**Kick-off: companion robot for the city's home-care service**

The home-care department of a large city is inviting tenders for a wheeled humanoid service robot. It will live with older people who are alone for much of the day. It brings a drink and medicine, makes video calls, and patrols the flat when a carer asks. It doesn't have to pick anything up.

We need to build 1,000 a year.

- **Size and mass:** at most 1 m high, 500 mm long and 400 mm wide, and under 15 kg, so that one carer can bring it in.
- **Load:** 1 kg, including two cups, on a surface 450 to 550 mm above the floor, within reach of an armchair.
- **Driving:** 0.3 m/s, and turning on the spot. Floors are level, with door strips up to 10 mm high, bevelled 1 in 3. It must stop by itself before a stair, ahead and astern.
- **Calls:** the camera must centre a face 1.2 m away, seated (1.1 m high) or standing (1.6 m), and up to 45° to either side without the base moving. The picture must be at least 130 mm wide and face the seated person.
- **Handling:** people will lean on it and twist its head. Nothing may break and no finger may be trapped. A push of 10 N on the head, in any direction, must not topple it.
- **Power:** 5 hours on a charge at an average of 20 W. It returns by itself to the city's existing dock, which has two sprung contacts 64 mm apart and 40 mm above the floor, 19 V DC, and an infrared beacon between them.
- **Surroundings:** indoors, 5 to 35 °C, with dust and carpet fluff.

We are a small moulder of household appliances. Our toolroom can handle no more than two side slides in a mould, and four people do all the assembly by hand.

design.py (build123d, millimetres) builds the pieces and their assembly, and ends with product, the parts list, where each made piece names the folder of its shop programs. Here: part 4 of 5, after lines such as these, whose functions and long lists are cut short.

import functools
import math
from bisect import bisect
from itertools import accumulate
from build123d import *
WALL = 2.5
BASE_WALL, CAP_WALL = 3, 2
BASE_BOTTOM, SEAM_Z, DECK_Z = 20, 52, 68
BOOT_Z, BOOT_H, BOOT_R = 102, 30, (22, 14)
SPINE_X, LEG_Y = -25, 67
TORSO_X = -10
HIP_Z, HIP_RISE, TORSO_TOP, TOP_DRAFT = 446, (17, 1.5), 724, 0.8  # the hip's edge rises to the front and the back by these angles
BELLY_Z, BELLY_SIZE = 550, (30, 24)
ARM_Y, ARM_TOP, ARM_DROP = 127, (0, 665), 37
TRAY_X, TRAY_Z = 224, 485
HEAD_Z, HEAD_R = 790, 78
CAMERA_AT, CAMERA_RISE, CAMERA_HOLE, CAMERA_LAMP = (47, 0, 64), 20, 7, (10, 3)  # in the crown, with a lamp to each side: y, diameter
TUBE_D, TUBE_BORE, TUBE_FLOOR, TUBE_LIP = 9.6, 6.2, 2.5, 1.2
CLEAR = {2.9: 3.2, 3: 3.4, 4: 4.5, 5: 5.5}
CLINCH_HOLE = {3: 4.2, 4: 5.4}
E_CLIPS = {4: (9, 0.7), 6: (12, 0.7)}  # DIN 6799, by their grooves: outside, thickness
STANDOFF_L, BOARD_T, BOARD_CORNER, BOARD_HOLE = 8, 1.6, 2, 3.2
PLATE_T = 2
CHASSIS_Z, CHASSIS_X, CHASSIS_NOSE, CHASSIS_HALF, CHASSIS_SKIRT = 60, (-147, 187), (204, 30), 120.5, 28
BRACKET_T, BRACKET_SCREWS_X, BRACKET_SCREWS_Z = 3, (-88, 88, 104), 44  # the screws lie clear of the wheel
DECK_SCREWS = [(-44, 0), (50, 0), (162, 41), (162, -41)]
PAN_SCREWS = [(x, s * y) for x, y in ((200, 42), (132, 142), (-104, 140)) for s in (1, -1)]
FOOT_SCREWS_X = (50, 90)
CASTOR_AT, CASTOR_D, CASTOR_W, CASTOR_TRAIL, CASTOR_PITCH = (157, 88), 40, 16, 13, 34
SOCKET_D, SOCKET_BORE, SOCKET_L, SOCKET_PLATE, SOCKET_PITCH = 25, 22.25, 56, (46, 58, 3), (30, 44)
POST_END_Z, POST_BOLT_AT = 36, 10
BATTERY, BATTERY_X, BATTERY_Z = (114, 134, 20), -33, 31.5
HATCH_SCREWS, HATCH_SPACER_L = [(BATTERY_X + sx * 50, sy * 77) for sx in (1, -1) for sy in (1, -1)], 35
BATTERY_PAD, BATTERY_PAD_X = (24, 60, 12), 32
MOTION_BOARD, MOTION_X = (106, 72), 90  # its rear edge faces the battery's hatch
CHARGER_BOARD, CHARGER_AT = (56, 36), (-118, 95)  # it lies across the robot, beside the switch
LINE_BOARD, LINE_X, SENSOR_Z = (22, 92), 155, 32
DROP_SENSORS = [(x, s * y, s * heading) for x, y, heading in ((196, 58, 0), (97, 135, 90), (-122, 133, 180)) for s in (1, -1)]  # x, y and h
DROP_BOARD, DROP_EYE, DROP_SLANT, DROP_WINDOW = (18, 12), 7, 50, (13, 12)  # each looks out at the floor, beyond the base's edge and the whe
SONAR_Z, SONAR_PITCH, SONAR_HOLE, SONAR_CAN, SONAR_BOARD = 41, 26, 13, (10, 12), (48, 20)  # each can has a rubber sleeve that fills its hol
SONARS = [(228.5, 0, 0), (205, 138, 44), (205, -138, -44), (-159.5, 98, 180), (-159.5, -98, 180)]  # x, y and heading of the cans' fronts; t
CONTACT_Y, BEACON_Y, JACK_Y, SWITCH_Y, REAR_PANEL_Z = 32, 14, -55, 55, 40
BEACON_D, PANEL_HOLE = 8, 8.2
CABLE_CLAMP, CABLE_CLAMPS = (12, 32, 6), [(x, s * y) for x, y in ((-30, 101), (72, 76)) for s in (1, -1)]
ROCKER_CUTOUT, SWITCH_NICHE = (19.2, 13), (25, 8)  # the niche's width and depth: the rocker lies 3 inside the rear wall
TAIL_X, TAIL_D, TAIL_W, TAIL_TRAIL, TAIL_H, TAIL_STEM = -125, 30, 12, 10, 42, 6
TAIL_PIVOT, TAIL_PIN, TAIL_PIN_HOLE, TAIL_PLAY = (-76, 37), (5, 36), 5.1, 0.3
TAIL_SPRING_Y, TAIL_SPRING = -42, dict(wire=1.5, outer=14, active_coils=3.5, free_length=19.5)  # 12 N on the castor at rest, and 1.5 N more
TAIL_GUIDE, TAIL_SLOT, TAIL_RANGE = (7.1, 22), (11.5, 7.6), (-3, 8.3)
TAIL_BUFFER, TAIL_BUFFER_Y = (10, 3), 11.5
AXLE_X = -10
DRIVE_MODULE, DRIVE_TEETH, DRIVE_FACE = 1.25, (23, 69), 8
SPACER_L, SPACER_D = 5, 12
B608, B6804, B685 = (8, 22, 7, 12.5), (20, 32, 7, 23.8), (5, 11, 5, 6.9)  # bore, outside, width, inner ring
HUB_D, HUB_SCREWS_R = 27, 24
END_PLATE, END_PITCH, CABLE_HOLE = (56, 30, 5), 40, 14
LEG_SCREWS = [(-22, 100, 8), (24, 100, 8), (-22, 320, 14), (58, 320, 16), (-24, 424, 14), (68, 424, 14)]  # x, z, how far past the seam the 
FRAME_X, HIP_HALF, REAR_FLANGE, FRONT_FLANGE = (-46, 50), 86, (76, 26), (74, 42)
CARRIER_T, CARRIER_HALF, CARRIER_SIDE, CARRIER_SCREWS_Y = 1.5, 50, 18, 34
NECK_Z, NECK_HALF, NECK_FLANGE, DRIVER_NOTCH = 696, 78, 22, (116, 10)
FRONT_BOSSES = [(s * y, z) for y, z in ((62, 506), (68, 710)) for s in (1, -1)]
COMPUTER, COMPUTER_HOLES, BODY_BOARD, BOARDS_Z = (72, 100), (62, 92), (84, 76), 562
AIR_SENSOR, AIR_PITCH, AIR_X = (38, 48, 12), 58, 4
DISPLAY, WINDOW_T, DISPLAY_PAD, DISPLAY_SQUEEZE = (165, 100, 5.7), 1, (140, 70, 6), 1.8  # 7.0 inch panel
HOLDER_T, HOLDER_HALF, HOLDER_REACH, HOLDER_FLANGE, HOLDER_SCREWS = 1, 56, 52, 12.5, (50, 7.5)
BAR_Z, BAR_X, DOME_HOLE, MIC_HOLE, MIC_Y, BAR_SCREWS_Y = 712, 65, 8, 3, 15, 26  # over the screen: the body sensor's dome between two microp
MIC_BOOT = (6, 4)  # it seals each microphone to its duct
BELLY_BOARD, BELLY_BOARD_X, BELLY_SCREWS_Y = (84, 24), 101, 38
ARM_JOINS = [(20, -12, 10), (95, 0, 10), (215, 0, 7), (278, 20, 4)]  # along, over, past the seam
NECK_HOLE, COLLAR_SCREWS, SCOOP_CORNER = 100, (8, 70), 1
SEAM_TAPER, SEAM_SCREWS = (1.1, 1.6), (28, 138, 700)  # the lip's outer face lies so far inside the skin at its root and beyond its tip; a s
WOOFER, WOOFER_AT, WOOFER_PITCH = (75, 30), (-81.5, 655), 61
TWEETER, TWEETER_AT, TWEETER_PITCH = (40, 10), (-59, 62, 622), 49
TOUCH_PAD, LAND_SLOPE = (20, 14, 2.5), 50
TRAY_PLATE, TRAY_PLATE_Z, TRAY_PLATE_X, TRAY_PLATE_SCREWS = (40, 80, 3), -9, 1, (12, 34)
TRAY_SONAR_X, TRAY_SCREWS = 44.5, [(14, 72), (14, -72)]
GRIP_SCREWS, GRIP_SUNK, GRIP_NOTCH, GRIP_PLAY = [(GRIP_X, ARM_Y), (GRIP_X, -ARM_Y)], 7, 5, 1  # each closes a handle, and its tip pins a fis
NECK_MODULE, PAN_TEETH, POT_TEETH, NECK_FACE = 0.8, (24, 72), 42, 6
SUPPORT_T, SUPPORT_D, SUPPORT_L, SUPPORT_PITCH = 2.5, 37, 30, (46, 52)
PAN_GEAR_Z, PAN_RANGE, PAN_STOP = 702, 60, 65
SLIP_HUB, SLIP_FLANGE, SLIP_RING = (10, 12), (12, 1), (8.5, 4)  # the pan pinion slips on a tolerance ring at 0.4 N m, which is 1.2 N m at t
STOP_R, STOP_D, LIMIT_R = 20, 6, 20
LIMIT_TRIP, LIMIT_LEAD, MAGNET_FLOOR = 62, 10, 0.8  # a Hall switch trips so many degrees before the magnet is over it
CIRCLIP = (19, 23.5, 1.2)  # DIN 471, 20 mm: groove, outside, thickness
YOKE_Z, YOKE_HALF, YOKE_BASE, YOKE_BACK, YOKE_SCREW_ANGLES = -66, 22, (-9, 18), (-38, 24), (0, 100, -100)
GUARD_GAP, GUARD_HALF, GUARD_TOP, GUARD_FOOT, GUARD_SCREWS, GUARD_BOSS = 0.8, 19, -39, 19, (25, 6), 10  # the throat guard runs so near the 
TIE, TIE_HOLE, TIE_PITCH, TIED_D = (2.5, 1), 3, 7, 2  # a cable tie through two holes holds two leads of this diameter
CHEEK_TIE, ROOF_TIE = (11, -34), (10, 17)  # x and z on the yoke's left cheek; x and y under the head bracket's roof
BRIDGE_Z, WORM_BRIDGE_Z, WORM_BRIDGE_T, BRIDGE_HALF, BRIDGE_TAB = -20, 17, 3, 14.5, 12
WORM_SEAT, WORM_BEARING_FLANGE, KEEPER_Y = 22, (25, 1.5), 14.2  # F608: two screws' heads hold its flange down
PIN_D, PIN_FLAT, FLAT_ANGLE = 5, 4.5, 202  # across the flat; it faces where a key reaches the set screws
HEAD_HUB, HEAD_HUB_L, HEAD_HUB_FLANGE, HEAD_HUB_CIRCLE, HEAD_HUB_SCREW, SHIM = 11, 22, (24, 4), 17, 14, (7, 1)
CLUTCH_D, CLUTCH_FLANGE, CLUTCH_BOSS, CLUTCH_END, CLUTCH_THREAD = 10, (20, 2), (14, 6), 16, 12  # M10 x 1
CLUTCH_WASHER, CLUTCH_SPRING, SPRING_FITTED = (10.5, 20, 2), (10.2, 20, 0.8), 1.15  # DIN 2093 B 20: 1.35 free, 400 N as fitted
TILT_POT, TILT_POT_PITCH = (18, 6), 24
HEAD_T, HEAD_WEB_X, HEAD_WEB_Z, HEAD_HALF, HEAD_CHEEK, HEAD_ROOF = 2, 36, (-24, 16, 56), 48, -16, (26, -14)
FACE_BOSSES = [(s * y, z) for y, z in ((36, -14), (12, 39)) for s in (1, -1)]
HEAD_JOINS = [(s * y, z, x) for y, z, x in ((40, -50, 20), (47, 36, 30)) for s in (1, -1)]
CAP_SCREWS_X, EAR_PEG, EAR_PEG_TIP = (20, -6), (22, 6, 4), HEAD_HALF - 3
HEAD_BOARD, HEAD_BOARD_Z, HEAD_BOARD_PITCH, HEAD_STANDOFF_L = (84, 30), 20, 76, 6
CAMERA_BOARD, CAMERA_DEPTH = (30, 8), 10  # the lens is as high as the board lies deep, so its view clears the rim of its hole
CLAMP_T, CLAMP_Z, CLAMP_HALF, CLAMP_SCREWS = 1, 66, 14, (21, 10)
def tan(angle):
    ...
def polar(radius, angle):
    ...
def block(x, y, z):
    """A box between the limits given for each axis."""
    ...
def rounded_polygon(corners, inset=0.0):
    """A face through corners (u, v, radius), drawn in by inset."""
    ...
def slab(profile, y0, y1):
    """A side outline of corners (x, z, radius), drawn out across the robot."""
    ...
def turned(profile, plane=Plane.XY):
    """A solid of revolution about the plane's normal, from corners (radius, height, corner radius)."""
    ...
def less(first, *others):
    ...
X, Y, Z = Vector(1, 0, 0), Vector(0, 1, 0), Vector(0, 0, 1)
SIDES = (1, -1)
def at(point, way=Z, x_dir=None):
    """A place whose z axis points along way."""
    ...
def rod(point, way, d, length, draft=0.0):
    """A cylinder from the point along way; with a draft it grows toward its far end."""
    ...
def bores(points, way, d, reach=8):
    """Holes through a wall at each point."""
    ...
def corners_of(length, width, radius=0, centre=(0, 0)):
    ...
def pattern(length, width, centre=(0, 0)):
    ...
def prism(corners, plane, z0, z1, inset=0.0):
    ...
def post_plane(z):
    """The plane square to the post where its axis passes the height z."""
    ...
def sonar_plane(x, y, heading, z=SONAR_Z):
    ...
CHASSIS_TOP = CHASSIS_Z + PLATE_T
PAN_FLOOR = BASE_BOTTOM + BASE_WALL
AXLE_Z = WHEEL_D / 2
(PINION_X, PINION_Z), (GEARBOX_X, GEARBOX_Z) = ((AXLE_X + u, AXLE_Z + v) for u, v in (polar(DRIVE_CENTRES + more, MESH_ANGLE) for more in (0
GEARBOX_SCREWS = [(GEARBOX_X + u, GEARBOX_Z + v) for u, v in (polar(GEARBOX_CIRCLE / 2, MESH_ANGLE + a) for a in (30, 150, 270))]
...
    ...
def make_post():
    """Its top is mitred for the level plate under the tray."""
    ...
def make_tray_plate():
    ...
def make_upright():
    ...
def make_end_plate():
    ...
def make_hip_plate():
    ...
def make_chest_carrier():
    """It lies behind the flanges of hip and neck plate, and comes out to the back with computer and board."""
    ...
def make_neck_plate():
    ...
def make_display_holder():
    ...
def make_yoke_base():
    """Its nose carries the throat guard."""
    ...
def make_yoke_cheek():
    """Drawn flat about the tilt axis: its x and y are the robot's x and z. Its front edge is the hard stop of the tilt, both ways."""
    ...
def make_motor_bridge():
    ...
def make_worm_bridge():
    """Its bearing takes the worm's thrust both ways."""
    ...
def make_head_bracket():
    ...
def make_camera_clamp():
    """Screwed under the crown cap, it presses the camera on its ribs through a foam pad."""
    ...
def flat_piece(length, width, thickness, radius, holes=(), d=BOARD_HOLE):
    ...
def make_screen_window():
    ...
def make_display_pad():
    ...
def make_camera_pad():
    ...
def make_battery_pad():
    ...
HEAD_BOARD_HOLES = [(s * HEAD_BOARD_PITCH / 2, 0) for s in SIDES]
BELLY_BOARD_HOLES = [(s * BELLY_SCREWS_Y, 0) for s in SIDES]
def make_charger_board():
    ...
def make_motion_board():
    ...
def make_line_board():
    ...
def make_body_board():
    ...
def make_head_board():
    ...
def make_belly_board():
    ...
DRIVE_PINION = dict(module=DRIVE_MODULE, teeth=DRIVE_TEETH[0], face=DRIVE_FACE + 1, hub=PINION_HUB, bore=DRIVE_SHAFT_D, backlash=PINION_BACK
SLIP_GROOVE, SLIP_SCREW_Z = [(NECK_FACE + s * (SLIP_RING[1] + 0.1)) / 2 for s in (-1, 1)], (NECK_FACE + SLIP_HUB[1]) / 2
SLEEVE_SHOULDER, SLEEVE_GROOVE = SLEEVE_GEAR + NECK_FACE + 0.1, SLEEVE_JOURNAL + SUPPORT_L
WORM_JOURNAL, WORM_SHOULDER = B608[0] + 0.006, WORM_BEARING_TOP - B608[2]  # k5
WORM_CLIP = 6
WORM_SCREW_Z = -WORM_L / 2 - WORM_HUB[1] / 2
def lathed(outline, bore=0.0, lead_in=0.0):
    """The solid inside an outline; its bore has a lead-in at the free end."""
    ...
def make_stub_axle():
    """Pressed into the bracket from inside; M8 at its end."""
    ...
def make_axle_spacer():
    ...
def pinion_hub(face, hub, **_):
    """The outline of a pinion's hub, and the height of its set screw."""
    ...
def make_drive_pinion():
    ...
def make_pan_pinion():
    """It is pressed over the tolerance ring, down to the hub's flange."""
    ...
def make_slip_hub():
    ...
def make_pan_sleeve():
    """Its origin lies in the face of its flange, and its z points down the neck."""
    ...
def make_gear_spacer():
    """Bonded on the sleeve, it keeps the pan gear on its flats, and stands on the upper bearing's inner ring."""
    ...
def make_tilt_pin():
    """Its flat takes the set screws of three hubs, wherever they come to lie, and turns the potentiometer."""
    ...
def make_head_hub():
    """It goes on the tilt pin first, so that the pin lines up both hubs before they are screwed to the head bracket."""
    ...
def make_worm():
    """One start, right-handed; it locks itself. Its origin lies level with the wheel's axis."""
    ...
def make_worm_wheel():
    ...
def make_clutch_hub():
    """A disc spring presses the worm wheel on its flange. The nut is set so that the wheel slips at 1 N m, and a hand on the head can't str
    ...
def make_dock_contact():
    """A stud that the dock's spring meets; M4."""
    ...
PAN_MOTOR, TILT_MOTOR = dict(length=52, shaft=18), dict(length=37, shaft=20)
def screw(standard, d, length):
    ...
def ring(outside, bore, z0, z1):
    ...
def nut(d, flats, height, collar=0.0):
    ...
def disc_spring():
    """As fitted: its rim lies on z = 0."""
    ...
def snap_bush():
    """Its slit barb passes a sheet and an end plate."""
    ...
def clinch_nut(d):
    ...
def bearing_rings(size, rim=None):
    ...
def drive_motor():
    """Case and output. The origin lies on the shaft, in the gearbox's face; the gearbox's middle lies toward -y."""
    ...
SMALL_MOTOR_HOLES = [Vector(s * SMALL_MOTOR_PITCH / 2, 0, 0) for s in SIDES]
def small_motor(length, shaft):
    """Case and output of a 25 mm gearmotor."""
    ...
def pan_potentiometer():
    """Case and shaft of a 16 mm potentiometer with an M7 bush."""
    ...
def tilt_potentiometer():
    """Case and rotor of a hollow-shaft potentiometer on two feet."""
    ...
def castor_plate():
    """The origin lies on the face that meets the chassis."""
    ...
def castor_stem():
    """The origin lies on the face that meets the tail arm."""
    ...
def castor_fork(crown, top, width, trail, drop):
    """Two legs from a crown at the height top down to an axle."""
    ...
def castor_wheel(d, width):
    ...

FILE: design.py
def e_clip(groove):
    outside, thickness = E_CLIPS[groove]
    return less(ring(outside, groove, 0, thickness), block((0, outside), (-0.4 * groove, 0.4 * groove), (-1, 2)))


def tolerance_ring():
    return less(ring(SLIP_HUB[0] + 0.02, SLIP_RING[0] - 0.02, *((NECK_FACE + s * SLIP_RING[1]) / 2 for s in (-1, 1))), block((-SLIP_HUB[0], 0), (-0.5, 0.5), (0, NECK_FACE)))


def clevis_pin():
    """The origin lies under its head."""
    (d, length), grip = TAIL_PIN, 2 * TAIL_BRACKET_HALF + 0.2
    groove = [(d, -grip), (d - 1, -grip), (d - 1, -grip - 0.75), (d, -grip - 0.75)]
    return lathed([(d + 3, 1.6), (d + 3, 0), (d, 0), *groove, (d, 0.5 - length), (d - 1, -length)])


def sonar():
    """The origin lies between the fronts of its two cans, each in its rubber sleeve."""
    (d, length), back = SONAR_CAN, -SONAR_CAN[1] - BOARD_T
    with BuildPart() as module:
        add(prism(corners_of(*SONAR_BOARD), Plane.XY, back, -length))
        add([rod((s * SONAR_PITCH / 2, 0, 0), -Z, SONAR_HOLE - 0.1, length) for s in SIDES] + [block((-5, 5), (3, 9), (back - 3, back))])
        add([rod((s * SONAR_PITCH / 2, 0, 0), -Z, d, 1) for s in SIDES], mode=Mode.SUBTRACT)
    return module.part


def drop_sensor():
    """The origin lies under its screw; sender and receiver slant out along x."""
    (length, width), (down, out) = DROP_BOARD, polar(1, DROP_SLANT)
    with BuildPart() as module:
        add([rod((DROP_EYE, s * 2.5, 0), (out, 0, -down), 4, 7) for s in SIDES])
        with BuildSketch():
            with Locations((length / 2 - 6, 0)):
                RectangleRounded(length, width, 1)
            Circle(BOARD_HOLE / 2, mode=Mode.SUBTRACT)
        extrude(amount=BOARD_T)
        add(block((6, 11), (-4, 4), (BOARD_T, BOARD_T + 4)))
    return module.part


def beacon_receiver():
    """An infrared receiver at the foot of a hood; the origin lies in the hood's mouth."""
    return less(lathed([(BEACON_D, 0), (BEACON_D, -BASE_WALL), (BEACON_D + 3, -BASE_WALL), (BEACON_D + 3, -BASE_WALL - 4)]), rod((0, 0, 0), -Z, BEACON_D - 3, BASE_WALL))


def cable_clamp():
    """As it is when shut"""
    length, width, height = CABLE_CLAMP
    return less(block((-length / 2, length / 2), (-width / 2, width / 2), (0, height)), block((-length, length), (1.5 - width / 2, width / 2 - 1.5), (0.8, height - 1)))


def cable_tie():
    """As it is when drawn tight through two holes of a sheet, whose face is z = 0."""
    (width, thickness), half = TIE, (TIE_PITCH - TIE_HOLE) / 2 + 0.7
    loop = [(half, -PLATE_T, 0.1), (half, TIED_D, 0.7), (-half, TIED_D, 0.7), (-half, -PLATE_T, 0.1)]
    with BuildPart() as tie:
        with BuildSketch(Plane.XZ):
            add(rounded_polygon(loop, -thickness))
            add(rounded_polygon(loop), mode=Mode.SUBTRACT)
        extrude(amount=width / 2, both=True)
        add(block((-2, 2), (-2, 2), (-PLATE_T - 3.5, -PLATE_T - 0.5)))
    return tie.part


def speaker(size, holes):
    """The origin lies in the middle of its gasket; the magnet lies toward +z."""
    d, depth = size
    with BuildPart() as unit:
        with BuildSketch():
            Circle(d / 2)
            for x, y in holes[: len(holes) // 2]:
                SlotCenterToCenter(2 * math.hypot(x, y), 8, rotation=math.degrees(math.atan2(y, x)))
            with Locations(*holes):
                Circle(CLEAR[3] / 2, mode=Mode.SUBTRACT)
        extrude(amount=2)
        add(lathed([(0.55 * d, depth), (0.55 * d, 0.55 * depth), (d - 5, 2)]))
        add(lathed([(0.3 * d, 0.35 * depth), (d - 9, 0)]), mode=Mode.SUBTRACT)
    return unit.part


def body_sensor():
    """An infrared detector under its lens dome, between two microphones in rubber boots."""
    d = DOME_HOLE - 0.4
    with BuildPart() as module:
        add(prism(corners_of(2 * BAR_SCREWS_Y + 8, 8, 1), Plane.XY, -BOARD_T, 0))
        add([turned([(0, 0), (d / 2, 0), (d / 2, 13, 3.5), (0, 13)]), *(Pos(s * MIC_Y, 0) * ring(MIC_BOOT[0], MIC_HOLE, 0, MIC_BOOT[1]) for s in SIDES)])
        add(bores([(s * BAR_SCREWS_Y, 0, 0) for s in SIDES], Z, CLEAR[2.9]), mode=Mode.SUBTRACT)
    return module.part


def camera():
    """Its two lamps stand through the crown cap, and locate it like dowels."""
    y, d = CAMERA_LAMP
    lamp = turned([(0, 0), (d / 2 - 0.1, 0), (d / 2 - 0.1, CAMERA_DEPTH + 1.5, 1), (0, CAMERA_DEPTH + 1.5)])
    with BuildPart() as module:
        add(prism(corners_of(*CAMERA_BOARD, 1), Plane.XY, -BOARD_T, 0))
        add([rod((0, 0, 0), Z, CAMERA_HOLE - 0.4, CAMERA_DEPTH), *(Pos(s * y, 0) * lamp for s in SIDES)])
    return module.part


def computer():
    """The sockets on its upper edge open upward."""
    with BuildPart() as module:
        add(flat_piece(*COMPUTER, BOARD_T, 3, pattern(*COMPUTER_HOLES)))
        add([block((-18, 18), (-14, 22), (BOARD_T, 5)), *(block((x - 0.75, x + 0.75), (-14, 22), (5, 14)) for x in range(-15, 16, 6)), block((-24, 24), (-49, -39), (BOARD_T, 9)), block((-27, 27), (41, 49), (BOARD_T, 8))])
    return module.part


def air_sensor():
    with BuildPart() as module:
        add(flat_piece(10, AIR_PITCH + 8, 2, 3, [(0, s * AIR_PITCH / 2) for s in SIDES], CLEAR[3]))
        add(flat_piece(*AIR_SENSOR, 2))
    return module.part


def rocker_switch():
    with BuildPart() as switch:
        add([block((-9.5, 9.5), (-6.35, 6.35), (-11, 0)), block((-10.5, 10.5), (-7.5, 7.5), (0, 2)), *(block((x - 0.4, x + 0.4), (-2.4, 2.4), (-17, -11)) for x in (-3.5, 3.5))])
        add(slab([(-8.3, 2), (8.3, 2), (8.3, 5), (-8.3, 3)], -5, 5))
    return switch.part


def charging_jack():
    return less(lathed([(10, 2), (10, 0), (8, 0), (8, -8), (6.5, -8), (6.5, -13)]), ring(5.7, 2.1, -7, 3))


# ======================================================================== Places of the copies


def driven(points, way):
    """Screws whose heads bear at the points, and whose shanks point along way."""
    return [at(point, -Vector(way)) for point in points]


def level(points, z):
    return [Vector(x, y, z) for x, y, *_ in points]


TORSO, TRAY, HEAD, NECK = Pos(TORSO_X, 0, 0), Pos(TRAY_X, 0, TRAY_Z), Pos(0, 0, HEAD_Z), Pos(0, 0, NECK_Z)
LEGS, ARMS = [Pos(SPINE_X, s * LEG_Y, 0) for s in SIDES], [Pos(0, s * ARM_Y, 0) for s in SIDES]
MESH_WAY = Vector(PINION_X - AXLE_X, 0, PINION_Z - AXLE_Z)
WHEELS = [at((AXLE_X, s * HUB_Y, AXLE_Z), Y * s, MESH_WAY) for s in SIDES]
PINIONS = [at((PINION_X, s * (HUB_Y - 1), PINION_Z), Y * s, MESH_WAY) for s in SIDES]  # their teeth are odd in number, so a gap faces the wheel
DRIVE_MOTORS = [at((PINION_X, s * CHASSIS_HALF, PINION_Z), Y * s, (Y * s).cross(MESH_WAY)) for s in SIDES]
CASTORS = [Pos(CASTOR_AT[0], s * CASTOR_AT[1], CHASSIS_Z) for s in SIDES]
CASTOR_DROP, TAIL_DROP = CHASSIS_Z - CASTOR_D / 2, TAIL_H - TAIL_D / 2
TAIL, TAIL_PIN_AT = Pos(TAIL_X, 0, TAIL_H), at((TAIL_X - TAIL_BRACKET_HALF, *TAIL_PIVOT), -X, -Z)
POST = post_plane(POST_END_Z).location
POST_BOLT = post_plane(POST_END_Z).offset(POST_BOLT_AT).origin
MOTION, CHARGER = Pos(MOTION_X, 0, SENSOR_Z), Pos(*CHARGER_AT, SENSOR_Z) * Rot(0, 0, -90)
LINE = at((LINE_X, 0, SENSOR_Z + BOARD_T), -Z, X)
REAR = lambda y, depth=0: REAR_PANEL.location * Pos(y, 0, -depth)
SWITCH = Pos(SWITCH_NICHE[1], 0, 0) * REAR(SWITCH_Y)
COMPUTER_AT = TORSO * at((CARRIER_X + STANDOFF_L, 0, BOARDS_Z), X, Y)
BODY = TORSO * at((CARRIER_X + CARRIER_T - STANDOFF_L, 0, BOARDS_Z), -X, -Y)
BELLY_LAMP = TORSO * at((BELLY_BOARD_X - BOARD_T, 0, BELLY_Z), X, Y)
EYE_LAMPS = HEAD * at((HEAD_WEB_X - HEAD_T + HEAD_STANDOFF_L, 0, HEAD_BOARD_Z), X, Y)
PAN_PINION = Pos(0, PAN_MOTOR_Y, 0) * Rot(0, 0, 180 / PAN_TEETH[0])
POT_GEAR = Pos(0, POT_Y, 0) * Rot(0, 0, 180 / POT_TEETH - 90)
TILT_MOTOR_AT = HEAD * Pos(WORM_X, 0, BRIDGE_Z)
TILT_PIN, WORM = HEAD * at((0, 0, 0), Y, FLAT_WAY), HEAD * Pos(WORM_X, 0, 0)
HEAD_HUBS = [HEAD * at((0, s * (HEAD_HALF - HEAD_T), 0), -Y * s, FLAT_WAY) for s in SIDES]
TILT_BEARINGS = [HEAD * at((0, s * CLUTCH_NOSE, 0), Y * s) for s in SIDES]
TILT_POT_AT = HEAD * at((0, PLATE_T - YOKE_HALF, 0), Y, Z)
PAN_BEARINGS = [Pos(0, 0, z) for z in (SUPPORT_TOP - B6804[2], SUPPORT_TOP - SUPPORT_L)]
RANGERS = [*(sonar_plane(*sonar).location for sonar in SONARS), TRAY * TRAY_SONAR.location]
DROPS = [Pos(x, y, SENSOR_Z) * Rot(0, 0, heading) for x, y, heading in DROP_SENSORS]
LIMITS = [NECK * Rot(0, 0, 180 - s * (LIMIT_TRIP + LIMIT_LEAD)) * Pos(LIMIT_R, 0, SUPPORT_T) for s in SIDES]
WOOFER_PLACE, TWEETERS = TORSO * at((WOOFER_AT[0], 0, WOOFER_AT[1]), X, Y), [TORSO * at(p, X, Z) for p in left_and_right([TWEETER_AT])]
CAMERA = HEAD * CAMERA_SEAT.location
TIES = [HEAD * at((CHEEK_TIE[0], YOKE_HALF - PLATE_T, CHEEK_TIE[1]), -Y, X), HEAD * at((*ROOF_TIE, HEAD_WEB_Z[2] - HEAD_T), -Z, X)]
SENSOR_BAR, DISPLAY_AT, AIR = TORSO * at((BAR_X, 0, BAR_Z), X, Y), TORSO * SCREEN.offset(-DISPLAY_BACK).location, TORSO * Pos(AIR_X, 0, HIP_PLATE_Z + PLATE_T)


def touch_places():
    return [frame * plane.location * Rot(180, 0, 0) for frame, planes in ((TORSO, torso_lands(1) + torso_lands(-1)), (HEAD, head_lands())) for plane in planes]


# ======================================================================== Cables

BEND_RADIUS, STUB = 4, 4  # in diameters: each bend where there is room, and the straight that leaves a terminal
PIN_PITCH, FAN_OUT = 2.4, 24
PLUG_HEIGHTS = {"battery": 10, "switch": 10, "left motor": 7, "right motor": 7, "charger": 7, "jack": 7, "dock": 7, "outlet": 7, "power": 7, "computer": 7}


def terminal(place, point, way=Z, pins=None):
    """Where a lead leaves a part; its z axis points along the lead, and its x axis along the pins."""
    return place * at(point, way, pins)


def plug(board, plugs, name, along=0.0):
    x, y, turn = plugs[name]
    return board * Pos(x, y, BOARD_T + PLUG_HEIGHTS.get(name, 6)) * Rot(0, 0, turn) * Pos(along, 0)


def cable_way(d, first, last, way, on):
    """Body, point and direction at both terminals and at each end of each bend. A name among the way's corners hands the lead on to that body."""
    corners = [(on, first.origin), (on, first.offset(STUB * d).origin)]
    for item in (*way, last.offset(STUB * d).origin, last.origin):
        if isinstance(item, str):
            on = item
        else:
            corners.append((on, Vector(item)))
    legs = [b - a for (_, a), (_, b) in zip(corners, corners[1:])]
    halves = [0, *(tan(a.get_angle(b) / 2) for a, b in zip(legs, legs[1:])), 0]
    through = [[corners[0][0], first.origin, first.z_dir]]
    for k, (body, corner) in enumerate(corners[1:-1], 1):
        radius = min(BEND_RADIUS * d, *(0.9 * legs[i].length / (halves[i] + halves[i + 1] + 1e-6) for i in (k - 1, k)))
        run = max(radius * halves[k], 0.3)
        through += [[body, corner + leg.normalized() * (s * run), leg.normalized()] for s, leg in zip((-1, 1), legs[k - 1:k + 1])]
    return [*through, [on, last.origin, -last.z_dir]]


def cable(d, start, end, *way, on="frame", colour="grey"):
    """A single wire, or a sheathed lead with all its cores."""
    return {"d": d, "finish": f"{colour} rubber", "through": cable_way(d, Plane(start), Plane(end), way, on)}


def loom(count, d, start, end, *way, on="frame"):
    """Plus, minus and signal wires, twisted within the diameter d; toward each end they fan out to their pins."""
    first, last = Plane(start), Plane(end)
    through, spread = cable_way(d, first, last, way, on), 1 / polar(1, 180 / count)[1]
    core, runs, sides = round(d / (1 + spread), 1), [0], [first.x_dir]
    for (_, p, a), (_, q, b) in zip(through, through[1:]):
        runs.append(runs[-1] + (q - p).length)
        sides.append(sides[-1] - (a + b) * (sides[-1].dot(b) / (1 + a.dot(b))))
    twist = math.degrees(math.atan2(last.x_dir.dot(through[-1][2].cross(sides[-1])), last.x_dir.dot(sides[-1])))
    wires = []
    for k, colour in enumerate(("red", "black", "grey")[:count]):
        pin, laid, points = Vector((k - (count - 1) / 2) * PIN_PITCH, 0), Vector(*polar(spread * core / 2, 270 + (k - (count - 1) / 2) * 360 / count)), []
        for (body, point, along), run, side in zip(through, runs, sides):
            u, v, _ = (pin + (laid - pin) * min(1, min(run, runs[-1] - run) / FAN_OUT)).rotate(Axis.Z, twist * run / runs[-1])
            points.append([body, point + side * u + along.cross(side) * v, along])
        wires.append({"d": core, "finish": f"{colour} rubber", "through": points})
    return wires


if __name__ == "__main__":
    tapping, long_tapping, longest_tapping = (screw("TAPPING", 2.9, length) for length in (9.5, 13, 25))
    m3x6, m3x8, m3x12, m4x6, m4x8, m5x8 = screw("ISO7045", 3, 6), screw("ISO7045", 3, 8), screw("ISO7045", 3, 12), screw("ISO7380", 4, 6), screw("ISO7380", 4, 8), screw("ISO7380", 5, 8)
    clinch_m3, clinch_m4, standoff, set_screw = clinch_nut(3), clinch_nut(4), ring(CLINCH_HOLE[3], 3, 0, STANDOFF_L), lathed([(3, 0), (3, -3.6), (2.3, -4)])
    (wheel_inner, wheel_outer), (pan_inner, pan_outer), (tilt_inner, tilt_outer) = bearing_rings(B608), bearing_rings(B6804), bearing_rings(B685, (12.5, 1))
    worm_inner, worm_outer = bearing_rings(B608, WORM_BEARING_FLANGE)
    (drive_case, drive_shaft), (pan_case, pan_shaft), (tilt_case, tilt_shaft) = drive_motor(), small_motor(**PAN_MOTOR), small_motor(**TILT_MOTOR)
    (pot_case, pot_shaft), (tilt_pot_case, tilt_pot_rotor) = pan_potentiometer(), tilt_potentiometer()
    bracket, axle, spacer, pinion, hub, tyre, wheel_gear = make_wheel_bracket(), make_stub_axle(), make_axle_spacer(), make_drive_pinion(), make_wheel_hub(), make_tyre(), make_wheel_gear()
    foot, upright, end_plate, contact, battery_pad, head_hub, cheek = make_foot(), make_upright(), make_end_plate(), make_dock_contact(), make_battery_pad(), make_head_hub(), make_yoke_cheek()
    swivel_plate, swivel_fork, small_wheel = castor_plate(), castor_fork(28, -6.05, CASTOR_W, CASTOR_TRAIL, CASTOR_DROP), castor_wheel(CASTOR_D, CASTOR_W)
    ranger, floor_sensor, beacon, flat_clamp = sonar(), drop_sensor(), beacon_receiver(), cable_clamp()
    m8_nut, m4_nut, tweeter, touch_pad, limit_switch = nut(8, 13, 6.8), nut(4, 7, 3.2, 1.8), speaker(TWEETER, [(s * TWEETER_PITCH / 2, 0) for s in SIDES]), flat_piece(*TOUCH_PAD, 1), flat_piece(5, 9, 2, 0.5)
    cable_bush, hatch_spacer, button_m3x6, collar_m3x8 = snap_bush(), nut(3, 5.5, HATCH_SPACER_L), screw("ISO7380", 3, 6), screw("DIN967", 3, 8)
    short_standoff, lead_tie = ring(CLINCH_HOLE[3], 3, 0, HEAD_STANDOFF_L), cable_tie()

    assembly = Compound(children=[
        Pos() * make_chassis(),  # Chassis-1
        *[at(p) * clinch_m4 for p in level(CASTOR_SCREWS + SOCKET_SCREWS, CHASSIS_TOP)],  # Chassis nut
        *[at((x, s * (CHASSIS_HALF - PLATE_T), BRACKET_SCREWS_Z), -Y * s) * clinch_m4 for s in SIDES for x in BRACKET_SCREWS_X],  # Skirt nut
        *[Pos(p) * hatch_spacer for p in level(HATCH_SCREWS, CHASSIS_Z - HATCH_SPACER_L)],  # Hatch spacer
        *[Pos(p) * m3x6 for p in level(HATCH_SCREWS, CHASSIS_TOP)],  # Spacer screw
        *[Plane.XZ.offset(-y).location * bracket for y in (BRACKET_OUT, -CHASSIS_HALF)],  # Wheel bracket
        *[place * m4x8 for s in SIDES for place in driven([(x, s * BRACKET_OUT, BRACKET_SCREWS_Z) for x in BRACKET_SCREWS_X], -Y * s)],  # Bracket screw
        *[place * drive_case for place in DRIVE_MOTORS],  # Drive motor
        *[place * Pos(0, 0, CHASSIS_HALF - HUB_Y + 1) * drive_shaft for place in PINIONS],  # Drive motor shaft
        *[place * m3x6 for s in SIDES for place in driven([(x, s * BRACKET_OUT, z) for x, z in GEARBOX_SCREWS], -Y * s)],  # Drive motor screw
        *[place * pinion for place in PINIONS],  # Drive pinion
        *[place * at((6.5, 0, pinion_hub(**DRIVE_PINION)[1]), X) * set_screw for place in PINIONS],  # Pinion set screw
        *[place * Pos(0, 0, CHASSIS_HALF - HUB_Y) * axle for place in WHEELS],  # Stub axle
        *[place * Pos(0, 0, k * (B608[2] + SPACER_L) - SPACER_L) * spacer for place in WHEELS for k in range(3)],  # Axle spacer
        *[place * Pos(0, 0, z) * wheel_inner for place in WHEELS for z in (0, B608[2] + SPACER_L)],  # Wheel bearing inner ring
        *[place * Pos(0, 0, z) * wheel_outer for place in WHEELS for z in (0, B608[2] + SPACER_L)],  # Wheel bearing outer ring
        *[place * hub for place in WHEELS],  # Wheel hub
        *[place * tyre for place in WHEELS],  # Tyre
        *[place * wheel_gear for place in WHEELS],  # Wheel gear
        *[place * at((*polar(HUB_SCREWS_R, a), DRIVE_FACE - WALL), -Z) * tapping for place in WHEELS for a in (0, 120, 240)],  # Wheel gear screw
        *[place * Pos(0, 0, 2 * (B608[2] + SPACER_L)) * m8_nut for place in WHEELS],  # Axle nut
        *[place * swivel_plate for place in CASTORS],  # Castor plate
        *[place * swivel_fork for place in CASTORS],  # Castor fork
        *[place * at((-CASTOR_TRAIL, 0, -CASTOR_DROP), Y) * small_wheel for place in CASTORS],  # Castor wheel
        Pos() * make_tail_bracket(),  # Tail bracket-1
        Pos() * make_tail_arm(),  # Tail arm-1
        TAIL_PIN_AT * clevis_pin(),  # Tail pin-1
        TAIL_PIN_AT * Pos(0, 0, -2 * TAIL_BRACKET_HALF - 0.925) * e_clip(4),  # Tail pin clip-1
        Pos(TAIL_X, TAIL_SPRING_Y, CHASSIS_TOP - TAIL_GUIDE[1]) * ring(TAIL_GUIDE[0], 5, 0, TAIL_GUIDE[1]),  # Spring guide-1
        at((TAIL_X, TAIL_SPRING_Y, CHASSIS_TOP - TAIL_GUIDE[1]), -Z) * m5x8,  # Guide screw-1
        Pos(TAIL_X, TAIL_SPRING_Y, TAIL_TOP) * make_tail_spring(),  # Tail spring-1
        Pos(TAIL_X, TAIL_BUFFER_Y, CHASSIS_Z) * lathed([(TAIL_BUFFER[0], 0), (0.84 * TAIL_BUFFER[0], -TAIL_BUFFER[1])]),  # Tail buffer-1
        TAIL * castor_stem(),  # Tail castor stem-1
        TAIL * castor_fork(22, -4.05, TAIL_W, TAIL_TRAIL, TAIL_DROP),  # Tail castor fork-1
        TAIL * at((-TAIL_TRAIL, 0, -TAIL_DROP), Y) * castor_wheel(TAIL_D, TAIL_W),  # Tail castor wheel-1
        TAIL * Pos(0, 0, PLATE_T) * nut(TAIL_STEM, 10, 3),  # Tail castor nut-1
        *[place * m4x6 for place in driven(level(CASTOR_SCREWS, CHASSIS_Z - 2), Z)],  # Castor screw
        Pos(SOCKET_X, 0, CHASSIS_Z - SOCKET_PLATE[2]) * make_socket_plate(),  # Socket plate-1
        POST * make_socket_tube(),  # Socket tube-1
        *[place * m4x8 for place in driven(level(SOCKET_SCREWS, CHASSIS_Z - SOCKET_PLATE[2]), Z)],  # Socket screw
        MOTION * make_motion_board(),  # Motion board-1
        *[MOTION * Pos(x, y, BOARD_T) * tapping for x, y in MOTION_HOLES],  # Motion board screw
        CHARGER * make_charger_board(),  # Charger board-1
        *[CHARGER * Pos(x, y, BOARD_T) * tapping for x, y in CHARGER_HOLES],  # Charger board screw
        Pos() * make_deck(),  # Deck-1
        Pos() * make_front_strip(),  # Front strip-1
        *[place * tapping for place in driven(level(DECK_SCREWS, CHASSIS_Z), Z)],  # Deck screw
        *[place * Pos(0, 0, DECK_Z) * foot for place in LEGS],  # Foot
        *[leg * place * tapping for leg in LEGS for place in driven([(x, 0, DECK_Z - BASE_WALL) for x in FOOT_SCREWS_X], Z)],  # Foot screw
        Pos() * make_bottom_pan(),  # Bottom pan-1
        *[place * tapping for place in driven(level(PAN_SCREWS, SEAM_Z - TUBE_FLOOR), Z)],  # Pan screw
        *[place * ranger for place in RANGERS],  # Ultrasonic sensor
        *[place * floor_sensor for place in DROPS],  # Drop sensor
        LINE * make_line_board(),  # Line board-1
        *[place * tapping for place in driven(level(FLOOR_SENSOR_SCREWS, SENSOR_Z + BOARD_T), -Z)],  # Floor sensor screw
        *[Pos(p) * flat_clamp for p in level(CABLE_CLAMPS, PAN_FLOOR)],  # Cable clamp
        *[REAR(s * BEACON_Y) * beacon for s in SIDES],  # Beacon receiver
        *[REAR(s * CONTACT_Y) * Rot(180, 0, 0) * contact for s in SIDES],  # Dock contact
        *[REAR(s * CONTACT_Y, BASE_WALL) * Rot(180, 0, 0) * m4_nut for s in SIDES],  # Contact nut
        SWITCH * rocker_switch(),  # Power switch-1
        REAR(JACK_Y) * charging_jack(),  # Charging jack-1
        REAR(JACK_Y, BASE_WALL) * Rot(180, 0, 0) * nut(8, 13, 4),  # Jack nut-1
        Pos(BATTERY_X, 0, BASE_BOTTOM) * make_battery_hatch(),  # Battery hatch-1
        Pos(BATTERY_X, 0, BATTERY_Z) * flat_piece(*BATTERY, 4),  # Battery-1

        *[Pos(BATTERY_X + s * BATTERY_PAD_X, 0, CHASSIS_Z - BATTERY_PAD[2]) * battery_pad for s in SIDES],  # Battery pad
        *[place * m3x12 for place in driven(level(HATCH_SCREWS, BASE_BOTTOM - WALL), Z)],  # Hatch screw
        *[place * Pos(0, 0, CHASSIS_TOP + END_PLATE[2]) * upright for place in LEGS],  # Upright
        *[place * Pos(0, 0, z) * end_plate for place in LEGS for z in (CHASSIS_TOP, HIP_PLATE_Z - END_PLATE[2])],  # End plate
        *[place * m5x8 for place in driven(level(UPRIGHT_SCREWS, CHASSIS_Z), Z)],  # Ankle screw
        *[place * m5x8 for place in driven(level(UPRIGHT_SCREWS, HIP_PLATE_Z + PLATE_T), -Z)],  # Hip screw
        *[place * at((0, 0, z), way) * cable_bush for z, way in ((CHASSIS_Z, -Z), (HIP_PLATE_Z + PLATE_T, Z)) for place in LEGS],  # Cable bush
        LEGS[0] * make_left_leg_outer(),  # Left leg outer-1
        LEGS[0] * make_left_leg_inner(),  # Left leg inner-1
        LEGS[1] * make_right_leg_outer(),  # Right leg outer-1
        LEGS[1] * make_right_leg_inner(),  # Right leg inner-1
        *[leg * at((x, s * (past - TUBE_FLOOR), z), -Y * s) * tapping for leg, s in zip(LEGS, SIDES) for x, z, past in LEG_SCREWS],  # Leg screw
        POST * make_post(),  # Post-1
        post_plane(BOOT_Z).location * make_post_boot(),  # Post boot-1
        at(POST_BOLT + Y * (SOCKET_D / 2), Y) * screw("ISO7380", 5, 35),  # Post bolt-1
        at(POST_BOLT - Y * (SOCKET_D / 2), -Y) * nut(5, 8, 4.7, 1.5),  # Post nut-1
        TRAY * Pos(TRAY_PLATE_X, 0, TRAY_PLATE_Z - TRAY_PLATE[2]) * make_tray_plate(),  # Tray plate-1
        TRAY * make_tray_underside(),  # Tray underside-1
        TRAY * make_tray_top(),  # Tray top-1
        *[TRAY * place * tapping for place in driven(level(PLATE_SCREWS, TRAY_PLATE_Z), -Z)],  # Tray plate screw
        *[TRAY * place * tapping for place in driven([p + Z * TUBE_FLOOR for p in CUP_SCREWS], -Z)],  # Cup screw
        *[TRAY * place * tapping for place in driven(level(TRAY_SCREWS, -TUBE_LIP - TUBE_FLOOR), Z)],  # Tray screw
        *[TRAY * place * longest_tapping for place in driven(level(GRIP_SCREWS, -TUBE_LIP - TUBE_FLOOR), Z)],  # Grip screw
        TORSO * make_hip_plate(),  # Hip plate-1
        TORSO * make_chest_carrier(),  # Chest carrier-1
        TORSO * make_neck_plate(),  # Neck plate-1
        *[TORSO * at(p + X * PLATE_T, X) * clinch_m3 for p in BACK_SCREWS],  # Flange nut
        *[TORSO * at(p, X) * clinch_m4 for p in left_and_right([(FRAME_X[0] + PLATE_T, CARRIER_SCREWS_Y, z) for z in FLANGE_SCREWS_Z])],  # Carrier nut
        *[TORSO * place * m4x6 for place in driven(left_and_right([(CARRIER_X, CARRIER_SCREWS_Y, z) for z in FLANGE_SCREWS_Z]), X)],  # Carrier screw
        AIR * air_sensor(),  # Air sensor-1
        *[TORSO * at((AIR_X, s * AIR_PITCH / 2, HIP_PLATE_Z), -Z) * clinch_m3 for s in SIDES],  # Air sensor nut
        *[TORSO * Pos(AIR_X, s * AIR_PITCH / 2, HIP_PLATE_Z + PLATE_T + 2) * m3x6 for s in SIDES],  # Air sensor screw
        COMPUTER_AT * computer(),  # Computer-1
        *[COMPUTER_AT * Pos(x, y, -STANDOFF_L) * standoff for x, y in pattern(*COMPUTER_HOLES)],  # Computer standoff
        *[COMPUTER_AT * Pos(x, y, BOARD_T) * m3x6 for x, y in pattern(*COMPUTER_HOLES)],  # Computer screw
        BODY * make_body_board(),  # Body board-1
        *[BODY * Pos(x, y, -STANDOFF_L) * standoff for x, y in BODY_HOLES],  # Body board standoff
        *[BODY * Pos(x, y, BOARD_T) * m3x6 for x, y in BODY_HOLES],  # Body board screw
        TORSO * make_torso_front(),  # Torso front-1
        *[TORSO * place * tapping for place in driven([(FRAME_X[1] - PLATE_T, y, z) for y, z in FRONT_BOSSES], X)],  # Front screw
        TORSO * SCREEN.offset(-WALL - WINDOW_T).location * make_screen_window(),  # Screen window-1
        DISPLAY_AT * flat_piece(*DISPLAY, 1),  # Display-1
        TORSO * SCREEN.offset(-DISPLAY_BACK - DISPLAY_PAD[2]).location * make_display_pad(),  # Display pad-1
        TORSO * make_display_holder(),  # Display holder-1
        *[TORSO * place * tapping for place in driven([p - X * HOLDER_T for p in HOLDER_BOSSES], X)],  # Holder screw
        SENSOR_BAR * body_sensor(),  # Body sensor-1
        *[TORSO * place * tapping for place in driven(left_and_right([(BAR_X - BOARD_T, BAR_SCREWS_Y, BAR_Z)]), X)],  # Body sensor screw
        TORSO * BELLY.offset(-WALL).location * make_belly_lens(),  # Belly lens-1
        BELLY_LAMP * make_belly_board(),  # Belly board-1
        *[BELLY_LAMP * at((x, y, 0), -Z) * tapping for x, y in BELLY_BOARD_HOLES],  # Belly board screw
        TORSO * make_collar(),  # Collar-1
        *[TORSO * place * tapping for place in driven(left_and_right([(*COLLAR_SCREWS, TORSO_TOP - WALL - (COLLAR_SCREWS[0] + 2) * tan(TOP_DRAFT))]), Z)],  # Collar screw
        TORSO * make_torso_back(),  # Torso back-1
        *[TORSO * place * collar_m3x8 for place in driven([p - X * TUBE_FLOOR for p in BACK_SCREWS], X)],  # Back screw
        *[TORSO * place * tapping for place in driven([p - X * TUBE_FLOOR for p in left_and_right([SEAM_SCREWS])], X)],  # Seam screw
        WOOFER_PLACE * speaker(WOOFER, pattern(WOOFER_PITCH, WOOFER_PITCH)),  # Woofer-1
        *[place * tweeter for place in TWEETERS],  # Speaker
        *[TORSO * place * tapping for place in driven([p + X * 2 for p in WOOFER_SCREWS + TWEETER_SCREWS], -X)],  # Speaker screw
        *[place * touch_pad for place in touch_places()],  # Touch sensor
        ARMS[0] * make_left_arm_outer(),  # Left arm outer-1
        ARMS[0] * make_left_arm_inner(),  # Left arm inner-1
        ARMS[1] * make_right_arm_outer(),  # Right arm outer-1
        ARMS[1] * make_right_arm_inner(),  # Right arm inner-1
        *[arm * at((x, s * (past - TUBE_FLOOR), z), -Y * s) * tapping for arm, s in zip(ARMS, SIDES) for x, z, past in ARM_JOIN_PLACES],  # Arm screw
        *[TORSO * place * long_tapping for place in driven([tip - X * (2 * TONGUE_HALF) for tip in TONGUE_BOSSES], X)],  # Shoulder screw
        NECK * make_neck_support(),  # Neck support-1
        *[NECK * at((x, y, -PLATE_T), -Z) * clinch_m3 for x, y in pattern(*SUPPORT_PITCH)],  # Support nut
        *[NECK * Pos(x, y, SUPPORT_T) * m3x6 for x, y in pattern(*SUPPORT_PITCH)],  # Support screw
        *[place * pan_inner for place in PAN_BEARINGS],  # Pan bearing inner ring
        *[place * pan_outer for place in PAN_BEARINGS],  # Pan bearing outer ring
        Pos(0, 0, SUPPORT_TOP) * make_gear_spacer(),  # Gear spacer-1
        NECK * Pos(0, PAN_MOTOR_Y) * pan_case,  # Pan motor-1
        NECK * PAN_PINION * pan_shaft,  # Pan motor shaft-1
        *[NECK * Pos(p.X, PAN_MOTOR_Y, SUPPORT_T) * m3x6 for p in SMALL_MOTOR_HOLES],  # Pan motor screw
        Pos(0, 0, PAN_GEAR_Z) * PAN_PINION * make_pan_pinion(),  # Pan pinion-1
        Pos(0, 0, PAN_GEAR_Z) * PAN_PINION * make_slip_hub(),  # Slip hub-1
        Pos(0, 0, PAN_GEAR_Z) * PAN_PINION * tolerance_ring(),  # Tolerance ring-1
        Pos(0, 0, PAN_GEAR_Z) * PAN_PINION * at((5.5, 0, SLIP_SCREW_Z), X) * set_screw,  # Pan set screw-1
        NECK * Pos(0, POT_Y) * pot_case,  # Pan potentiometer-1
        NECK * POT_GEAR * pot_shaft,  # Pan potentiometer shaft-1
        NECK * Pos(0, POT_Y, SUPPORT_T) * nut(7, 10, 2),  # Potentiometer nut-1
        Pos(0, 0, PAN_GEAR_Z) * POT_GEAR * make_potentiometer_gear(),  # Potentiometer gear-1
        *[place * limit_switch for place in LIMITS],  # Pan limit switch
        Pos(0, 0, PAN_GEAR_Z) * make_pan_gear(),  # Pan gear-1
        Pos(-LIMIT_R, 0, PAN_GEAR_Z + MAGNET_FLOOR) * lathed([(4, 3), (4, 0)]),  # Limit magnet-1
        at((0, 0, SLEEVE_TOP), -Z, X) * make_pan_sleeve(),  # Pan sleeve-1
        Pos(0, 0, SLEEVE_TOP - SLEEVE_GROOVE - CIRCLIP[2]) * less(ring(CIRCLIP[1], CIRCLIP[0], 0, CIRCLIP[2]), block((0, 20), (-1.5, 1.5), (-1, 3))),  # Sleeve circlip-1
        HEAD * Pos(0, 0, YOKE_Z) * make_yoke_base(),  # Yoke base-1
        *[HEAD * Plane.XZ.offset(-y).location * cheek for y in (YOKE_HALF, PLATE_T - YOKE_HALF)],  # Yoke cheek
        *[HEAD * Pos(x, y, YOKE_Z + PLATE_T) * m3x6 for x, y in YOKE_SCREWS],  # Yoke screw
        HEAD * make_throat_guard(),  # Throat guard-1
        *[HEAD * place * tapping for place in driven(left_and_right([(*GUARD_SCREWS, YOKE_Z)]), Z)],  # Guard screw
        *[place * tilt_inner for place in TILT_BEARINGS],  # Tilt bearing inner ring
        *[place * tilt_outer for place in TILT_BEARINGS],  # Tilt bearing outer ring
        WORM * Pos(0, 0, BRIDGE_Z) * make_motor_bridge(),  # Motor bridge-1
        WORM * Pos(0, 0, WORM_BRIDGE_Z) * make_worm_bridge(),  # Worm bridge-1
        TILT_MOTOR_AT * Rot(0, 0, 90) * tilt_case,  # Tilt motor-1
        TILT_MOTOR_AT * Rot(0, 0, 180) * tilt_shaft,  # Tilt motor shaft-1
        *[TILT_MOTOR_AT * Pos(0, p.X, PLATE_T) * button_m3x6 for p in SMALL_MOTOR_HOLES],  # Tilt motor screw
        WORM * make_worm(),  # Worm-1
        WORM * Pos(0, 0, WORM_SHOULDER) * worm_inner,  # Worm bearing inner ring-1
        WORM * Pos(0, 0, WORM_SHOULDER) * worm_outer,  # Worm bearing outer ring-1
        WORM * Pos(0, 0, WORM_BEARING_TOP + 0.025) * e_clip(WORM_CLIP),  # Worm clip-1
        *[WORM * Pos(0, s * KEEPER_Y, WORM_BEARING_TOP) * button_m3x6 for s in SIDES],  # Keeper screw
        HEAD * at((WORM_X - 5.5, 0, WORM_SCREW_Z), -X) * set_screw,  # Worm set screw-1
        TILT_POT_AT * tilt_pot_case,  # Tilt potentiometer-1
        TILT_PIN * Pos(0, 0, PLATE_T - YOKE_HALF) * tilt_pot_rotor,  # Tilt potentiometer rotor-1
        *[TILT_POT_AT * at((s * TILT_POT_PITCH / 2, 0, -PLATE_T), -Z) * m3x6 for s in SIDES],  # Potentiometer screw
        TILT_PIN * make_tilt_pin(),  # Tilt pin-1
        HEAD * at((0, 0, 0), Y, X) * make_worm_wheel(),  # Worm wheel-1
        TILT_PIN * make_clutch_hub(),  # Clutch hub-1
        TILT_PIN * Pos(0, 0, NECK_FACE / 2) * ring(CLUTCH_WASHER[1], CLUTCH_WASHER[0], 0, CLUTCH_WASHER[2]),  # Clutch washer-1
        TILT_PIN * Pos(0, 0, NECK_FACE / 2 + CLUTCH_WASHER[2]) * disc_spring(),  # Clutch spring-1
        TILT_PIN * Pos(0, 0, NECK_FACE / 2 + CLUTCH_WASHER[2] + SPRING_FITTED) * nut(CLUTCH_D, 16, 8.4),  # Clutch nut-1
        TILT_PIN * at((PIN_FLAT - PIN_D / 2 + 5, 0, CLUTCH_SCREW), X) * lathed([(4, 0), (4, -4.5), (3.1, -5)]),  # Clutch set screw-1
        TILT_PIN * Pos(0, 0, CLUTCH_NOSE + B685[2]) * ring(SHIM[0], PIN_D + 0.1, 0, SHIM[1]),  # Tilt shim-1
        *[place * head_hub for place in HEAD_HUBS],  # Head hub
        *[place * at((PIN_FLAT - PIN_D / 2 + 4, 0, HEAD_HUB_SCREW), X) * set_screw for place in HEAD_HUBS],  # Hub set screw
        HEAD * make_head_bracket(),  # Head bracket-1
        *[HEAD * at((x, s * HEAD_HALF, z), Y * s) * m3x6 for s in SIDES for x, z in HEAD_HUB_HOLES[1:]],  # Hub screw
        EYE_LAMPS * make_head_board(),  # Head board-1
        *[EYE_LAMPS * Pos(x, y, -HEAD_STANDOFF_L) * short_standoff for x, y in HEAD_BOARD_HOLES],  # Head board standoff
        *[EYE_LAMPS * Pos(x, y, BOARD_T) * m3x6 for x, y in HEAD_BOARD_HOLES],  # Head board screw
        HEAD * make_face_shell(),  # Face shell-1
        *[HEAD * place * longest_tapping for place in driven([(HEAD_WEB_X - HEAD_T, y, z) for y, z in FACE_BOSSES], X)],  # Face screw
        HEAD * make_left_eye(),  # Left eye-1
        HEAD * make_right_eye(),  # Right eye-1
        HEAD * make_crown_cap(),  # Crown cap-1
        CAMERA * camera(),  # Camera-1
        HEAD * CLAMP_FACE.location * make_camera_pad(),  # Camera pad-1
        HEAD * make_camera_clamp(),  # Camera clamp-1
        *[HEAD * place * tapping for place in driven(left_and_right([(*CLAMP_SCREWS, CLAMP_Z - CLAMP_T)]), Z)],  # Clamp screw
        *[place * lead_tie for place in TIES],  # Cable tie
        *[HEAD * place * tapping for place in driven([(x, 0, HEAD_WEB_Z[2] - HEAD_T) for x in CAP_SCREWS_X], Z)],  # Cap screw
        HEAD * make_head_back(),  # Head back-1
        *[HEAD * place * tapping for place in driven([(x - TUBE_FLOOR, y, z) for y, z, x in HEAD_JOINS], X)],  # Head screw
        HEAD * make_left_ear(),  # Left ear-1
        HEAD * make_right_ear(),  # Right ear-1
        HEAD * make_left_ear_arc(),  # Left ear arc-1
        HEAD * make_right_ear_arc(),  # Right ear arc-1
        *[HEAD * at((EAR_SEAT.X, s * (EAR_SEAT.Y + TUBE_FLOOR), EAR_SEAT.Z), Y * s) * m3x8 for s in SIDES],  # Ear screw
    ])

    def each(name, *numbers):
        """Copies by name: those numbered, or 1 to the one number given."""
        return [f"{name}-{n}" for n in (numbers if len(numbers) > 1 else range(1, numbers[0] + 1))]

    def of_side(name, count, k):
        """The count copies that belong to the left (0) or right (1) side."""
        return [f"{name}-{k * count + n + 1}" for n in range(count)]

    def rings(name, n):
        return [f"{name} {part} ring-{n}" for part in ("inner", "outer")]

    def made(material, finish, *names, **more):
        return {name: {"folder": name.lower().replace(" ", "_"), "material": material, "finish": finish, **more} for name in names}

    def bought(what, *names, **more):
        return {name: {"bought": what, **more} for name in names}

    def tapped(points, d, pitch, way):
        return [{"male": False, "d": d, "pitch": pitch, "from": Vector(p), "to": Vector(p) + Vector(way)} for p in points]

    def put(copies, way=None, travel=None):
        step = {"put": [copies] if isinstance(copies, str) else copies}
        return step if way is None else {**step, "from": Vector(way).normalized(), "travel": travel}

    def group(name, way, travel, *steps):
        """What is built aside, and the step that puts it in."""
        return [{"group": name, "steps": [s for step in steps for s in (step if isinstance(step, list) else [step])]}, put("@" + name, way, travel)]

    def hinge(name, on, moves, point, axis, **more):
        return {"name": name, "type": "hinge", "on": on, "moves": moves, "at": Vector(point), "axis": axis, **more}

    def joined(copies, host, how):
        return [[copy, host, how] for copy in copies]

    WHITE, BLUE, DARK = "#f6f6f4 plastic", "#1559d8 plastic", "#252a38 plastic"
    HANDS = list(enumerate(zip(("left", "right"), SIDES)))
    POST_WAY, HIP_WAY = post_plane(0).z_dir, (1, 0, tan(HIP_RISE[0]))

    def drive_module(k, side, s):
        n, out = k + 1, Y * s
        wheel = group(f"{side} wheel", out, 60, put(f"Wheel hub-{n}"), {"put": [f"Tyre-{n}"], "in_place": "poured"},  # the tyre is injected over the hub in a second mould
                      put(rings("Wheel bearing", 2 * k + 1), -out, 12), put(f"Axle spacer-{3 * k + 2}", out, 25),
                      put(rings("Wheel bearing", 2 * k + 2), out, 20), put(f"Wheel gear-{n}", -out, 12), put(of_side("Wheel gear screw", 3, k), -out, 15))
        return [*group(f"{side} drive", -Z, 150, put(f"Wheel bracket-{n}"), put(f"Stub axle-{n}", -out, 45), put([f"Drive motor-{n}", f"Drive motor shaft-{n}"], -out, 30), put(of_side("Drive motor screw", 3, k), out, 12),
                       put(f"Drive pinion-{n}", out, 20), put(f"Pinion set screw-{n}", Plane(PINIONS[k]).x_dir, 12),
                       put(f"Axle spacer-{3 * k + 1}", out, 42), wheel, put(f"Axle spacer-{3 * k + 3}", out, 16), put(f"Axle nut-{n}", out, 12)), put(of_side("Bracket screw", 3, k), out, 12)]

    def leg(k, side, s):
        name = side.capitalize()
        return group(f"{side} leg", Z, 130, put(f"Upright-{k + 1}"), put(f"End plate-{2 * k + 1}", -Z, 10), put(f"End plate-{2 * k + 2}", Z, 10),
                     put(f"{name} leg outer-1", Y * s, 30), put(f"{name} leg inner-1", -Y * s, 30), put(of_side("Leg screw", len(LEG_SCREWS), k), -Y * s, 60))

    def arm(k, side, s):
        name = side.capitalize()
        return group(f"{side} arm", Y * s, 80, put(f"{name} arm outer-1"), put(f"{name} arm inner-1", -Y * s, 10), put(of_side("Arm screw", len(ARM_JOINS), k), -Y * s, 45))

    def ear(k, side, s):
        name = side.capitalize()
        return [*group(f"{side} ear", Y * s, 25, put(f"{name} ear-1"), put(f"{name} ear arc-1", Y * s, 20), put(f"Touch sensor-{9 + k}", -Y * s, 25)), put(f"Ear screw-{k + 1}", Y * s, 40)]

    neck_drive = group(
        "neck drive", -X, 110, put("Neck plate-1"), put(each("Flange nut", 3, 4) + each("Carrier nut", 3, 4), X, 8), put(each("Support nut", 4), -Z, 8), put("Neck support-1", Z, 40), put(each("Support screw", 4), Z, 12),
        put(rings("Pan bearing", 2), -Z, 20), put(rings("Pan bearing", 1), Z, 20), put(["Pan motor-1", "Pan motor shaft-1"], -Z, 20), put(each("Pan motor screw", 2), Z, 15),
        *group("slipping pinion", Z, 16, put("Slip hub-1"), put("Tolerance ring-1", Z, 14), put("Pan pinion-1", Z, 14)), put("Pan set screw-1", Plane(PAN_PINION).x_dir, 12),
        put(["Pan potentiometer-1", "Pan potentiometer shaft-1"], -Z, 20), put("Potentiometer nut-1", Z, 15), put("Potentiometer gear-1", Z, 12), put(each("Pan limit switch", 2), Z, 12))
    yoke = group(
        "yoke", Z, 15, put("Yoke cheek-2"), put(["Yoke base-1", "Motor bridge-1", "Worm bridge-1"], Y, 10), put("Yoke cheek-1", Y, 10), *(put(rings("Tilt bearing", k + 1), Y * s, 10) for k, (_, s) in HANDS),
        put(["Tilt motor-1", "Tilt motor shaft-1"], -Z, 75), {"put": each("Tilt motor screw", 2), "path": [Z * 7, -X * 25]},
        *group("worm", Z, 45, put("Worm-1"), put(rings("Worm bearing", 1), Z, 12), put("Worm clip-1", -X, 14)), put(each("Keeper screw", 2), Z, 12), put("Worm set screw-1", -X, 20),
        put("Throat guard-1", X, 20), put(each("Guard screw", 2), -Z, 15))
    face = group(
        "face", X, 90, put("Head bracket-1"), put(each("Head board standoff", 2), -X, 12), put("Head board-1", X, 15), put(each("Head board screw", 2), X, 12),
        *group("mask", X, 70, put("Face shell-1"), put(["Left eye-1", "Right eye-1"], -X, 80)), put(each("Face screw", 4), -X, 28),
        *group("crown", Z, 30, put("Crown cap-1"), put("Touch sensor-7", -Z, 30), {"put": ["Camera-1"], "path": [-CAMERA_WAY * 9, -Z * 25]},
               group("camera clamp", -Z, 25, put("Camera clamp-1"), put("Camera pad-1", CAMERA_WAY, 8)), put(each("Clamp screw", 2), -Z, 15)), put(each("Cap screw", 2), -Z, 15))
    head = group(
        "head", Z, 110, put("Pan sleeve-1"), *group("pan gear", -Z, 50, put("Pan gear-1"), put("Limit magnet-1", Z, 8)), put("Gear spacer-1", -Z, 40), yoke, put(each("Yoke screw", 3), Z, 12),
        put(["Tilt potentiometer-1", "Tilt potentiometer rotor-1"], Y, 12), put(each("Potentiometer screw", 2), -Y, 12),
        *group("clutch", X, 50, put("Clutch hub-1"), *(put(f"{name}-1", Y, 24) for name in ("Worm wheel", "Clutch washer", "Clutch spring", "Clutch nut"))),
        put("Tilt pin-1", Y, 110), put("Clutch set screw-1", FLAT_WAY, 12), put("Tilt shim-1", Y, 25), *(put(f"Head hub-{k + 1}", Y * s, 25) for k, (_, s) in HANDS),
        face, *(put(of_side("Hub screw", 2, k), Y * s, 12) for k, (_, s) in HANDS), put(each("Hub set screw", 2), FLAT_WAY, 12),
        {"put": each("Cable tie", 2), "in_place": "tied"},  # all five of the head board's leads are plugged here, through the open back
        *group("back of the head", -X, 90, put("Head back-1"), put("Touch sensor-8", X, 100)), put(each("Head screw", 4), -X, 100), *(step for k, hand in HANDS for step in ear(k, *hand)))
    upper_body = group(  # built on the bench, with its back open
        "upper body", HIP_WAY, 170, put("Torso front-1"), put("Screen window-1", -X, 110), put("Display-1", -X, 110), put("Display pad-1", -X, 110), put("Display holder-1", -X, 110), put(each("Holder screw", 4), -X, 15),
        put("Body sensor-1", -X, 85), put(each("Body sensor screw", 2), -X, 15), put("Belly lens-1", -X, 120), put("Belly board-1", -X, 110), put(each("Belly board screw", 2), -X, 15), put(each("Touch sensor", 1, 2), -X, 120),
        put("Collar-1", Z, 15), put(each("Collar screw", 2), -Z, 15), neck_drive, put(each("Front screw", 3, 4), -X, 15), head, put("Sleeve circlip-1", -Z, 10))

    order = [
        put("Chassis-1"), put([*each("Chassis nut", 14), "Spring guide-1"], Z, 25), *(put(of_side("Skirt nut", 3, k), -Y * s, 8) for k, (_, s) in HANDS),
        *group("post socket", -POST_WAY, 50, put("Socket plate-1"), put("Socket tube-1", -POST_WAY, 45)), put(each("Socket screw", 4), -Z, 12),  # they are tightened once the arms are on
        *(put([f"Castor {part}-{n}" for part in ("plate", "fork", "wheel")], -Z, 20) for n in (1, 2)), put("Tail bracket-1", -Z, 10), put(each("Castor screw", 10), -Z, 35), put(["Tail spring-1", "Tail buffer-1"], -Z, 22),
        *group("tail", -Z, 20, put("Tail arm-1"), put([f"Tail castor {part}-1" for part in ("stem", "fork", "wheel")], -Z, 12), put("Tail castor nut-1", Z, 8)),
        put("Tail pin-1", -X, 40), put("Tail pin clip-1", Z, 10), put("Guide screw-1", -Z, 15),
        put(each("Hatch spacer", 4), -Z, 10), put(each("Spacer screw", 4), Z, 12), put(each("Battery pad", 2), -Z, 10),
        *group("deck", Z, 130, put("Deck-1"), put("Front strip-1", -Z, 12), put(each("Foot", 2), Z, 15), put(each("Foot screw", 4), -Z, 15)), put(each("Deck screw", 4), -Z, 15),
        *(step for k, hand in HANDS for step in drive_module(k, *hand)),
        *(step for k, hand in HANDS for step in leg(k, *hand)), put(each("Ankle screw", 4), -Z, 15), put(each("Cable bush", 1, 2), -Z, 12),
        *group("hip", Z, 20, put("Hip plate-1"), put(each("Flange nut", 1, 2) + each("Carrier nut", 1, 2), X, 8), put(each("Air sensor nut", 2), -Z, 8), put("Air sensor-1", Z, 50), put(each("Air sensor screw", 2), Z, 15)), put(each("Hip screw", 4), Z, 15), put(each("Cable bush", 3, 4), Z, 12),
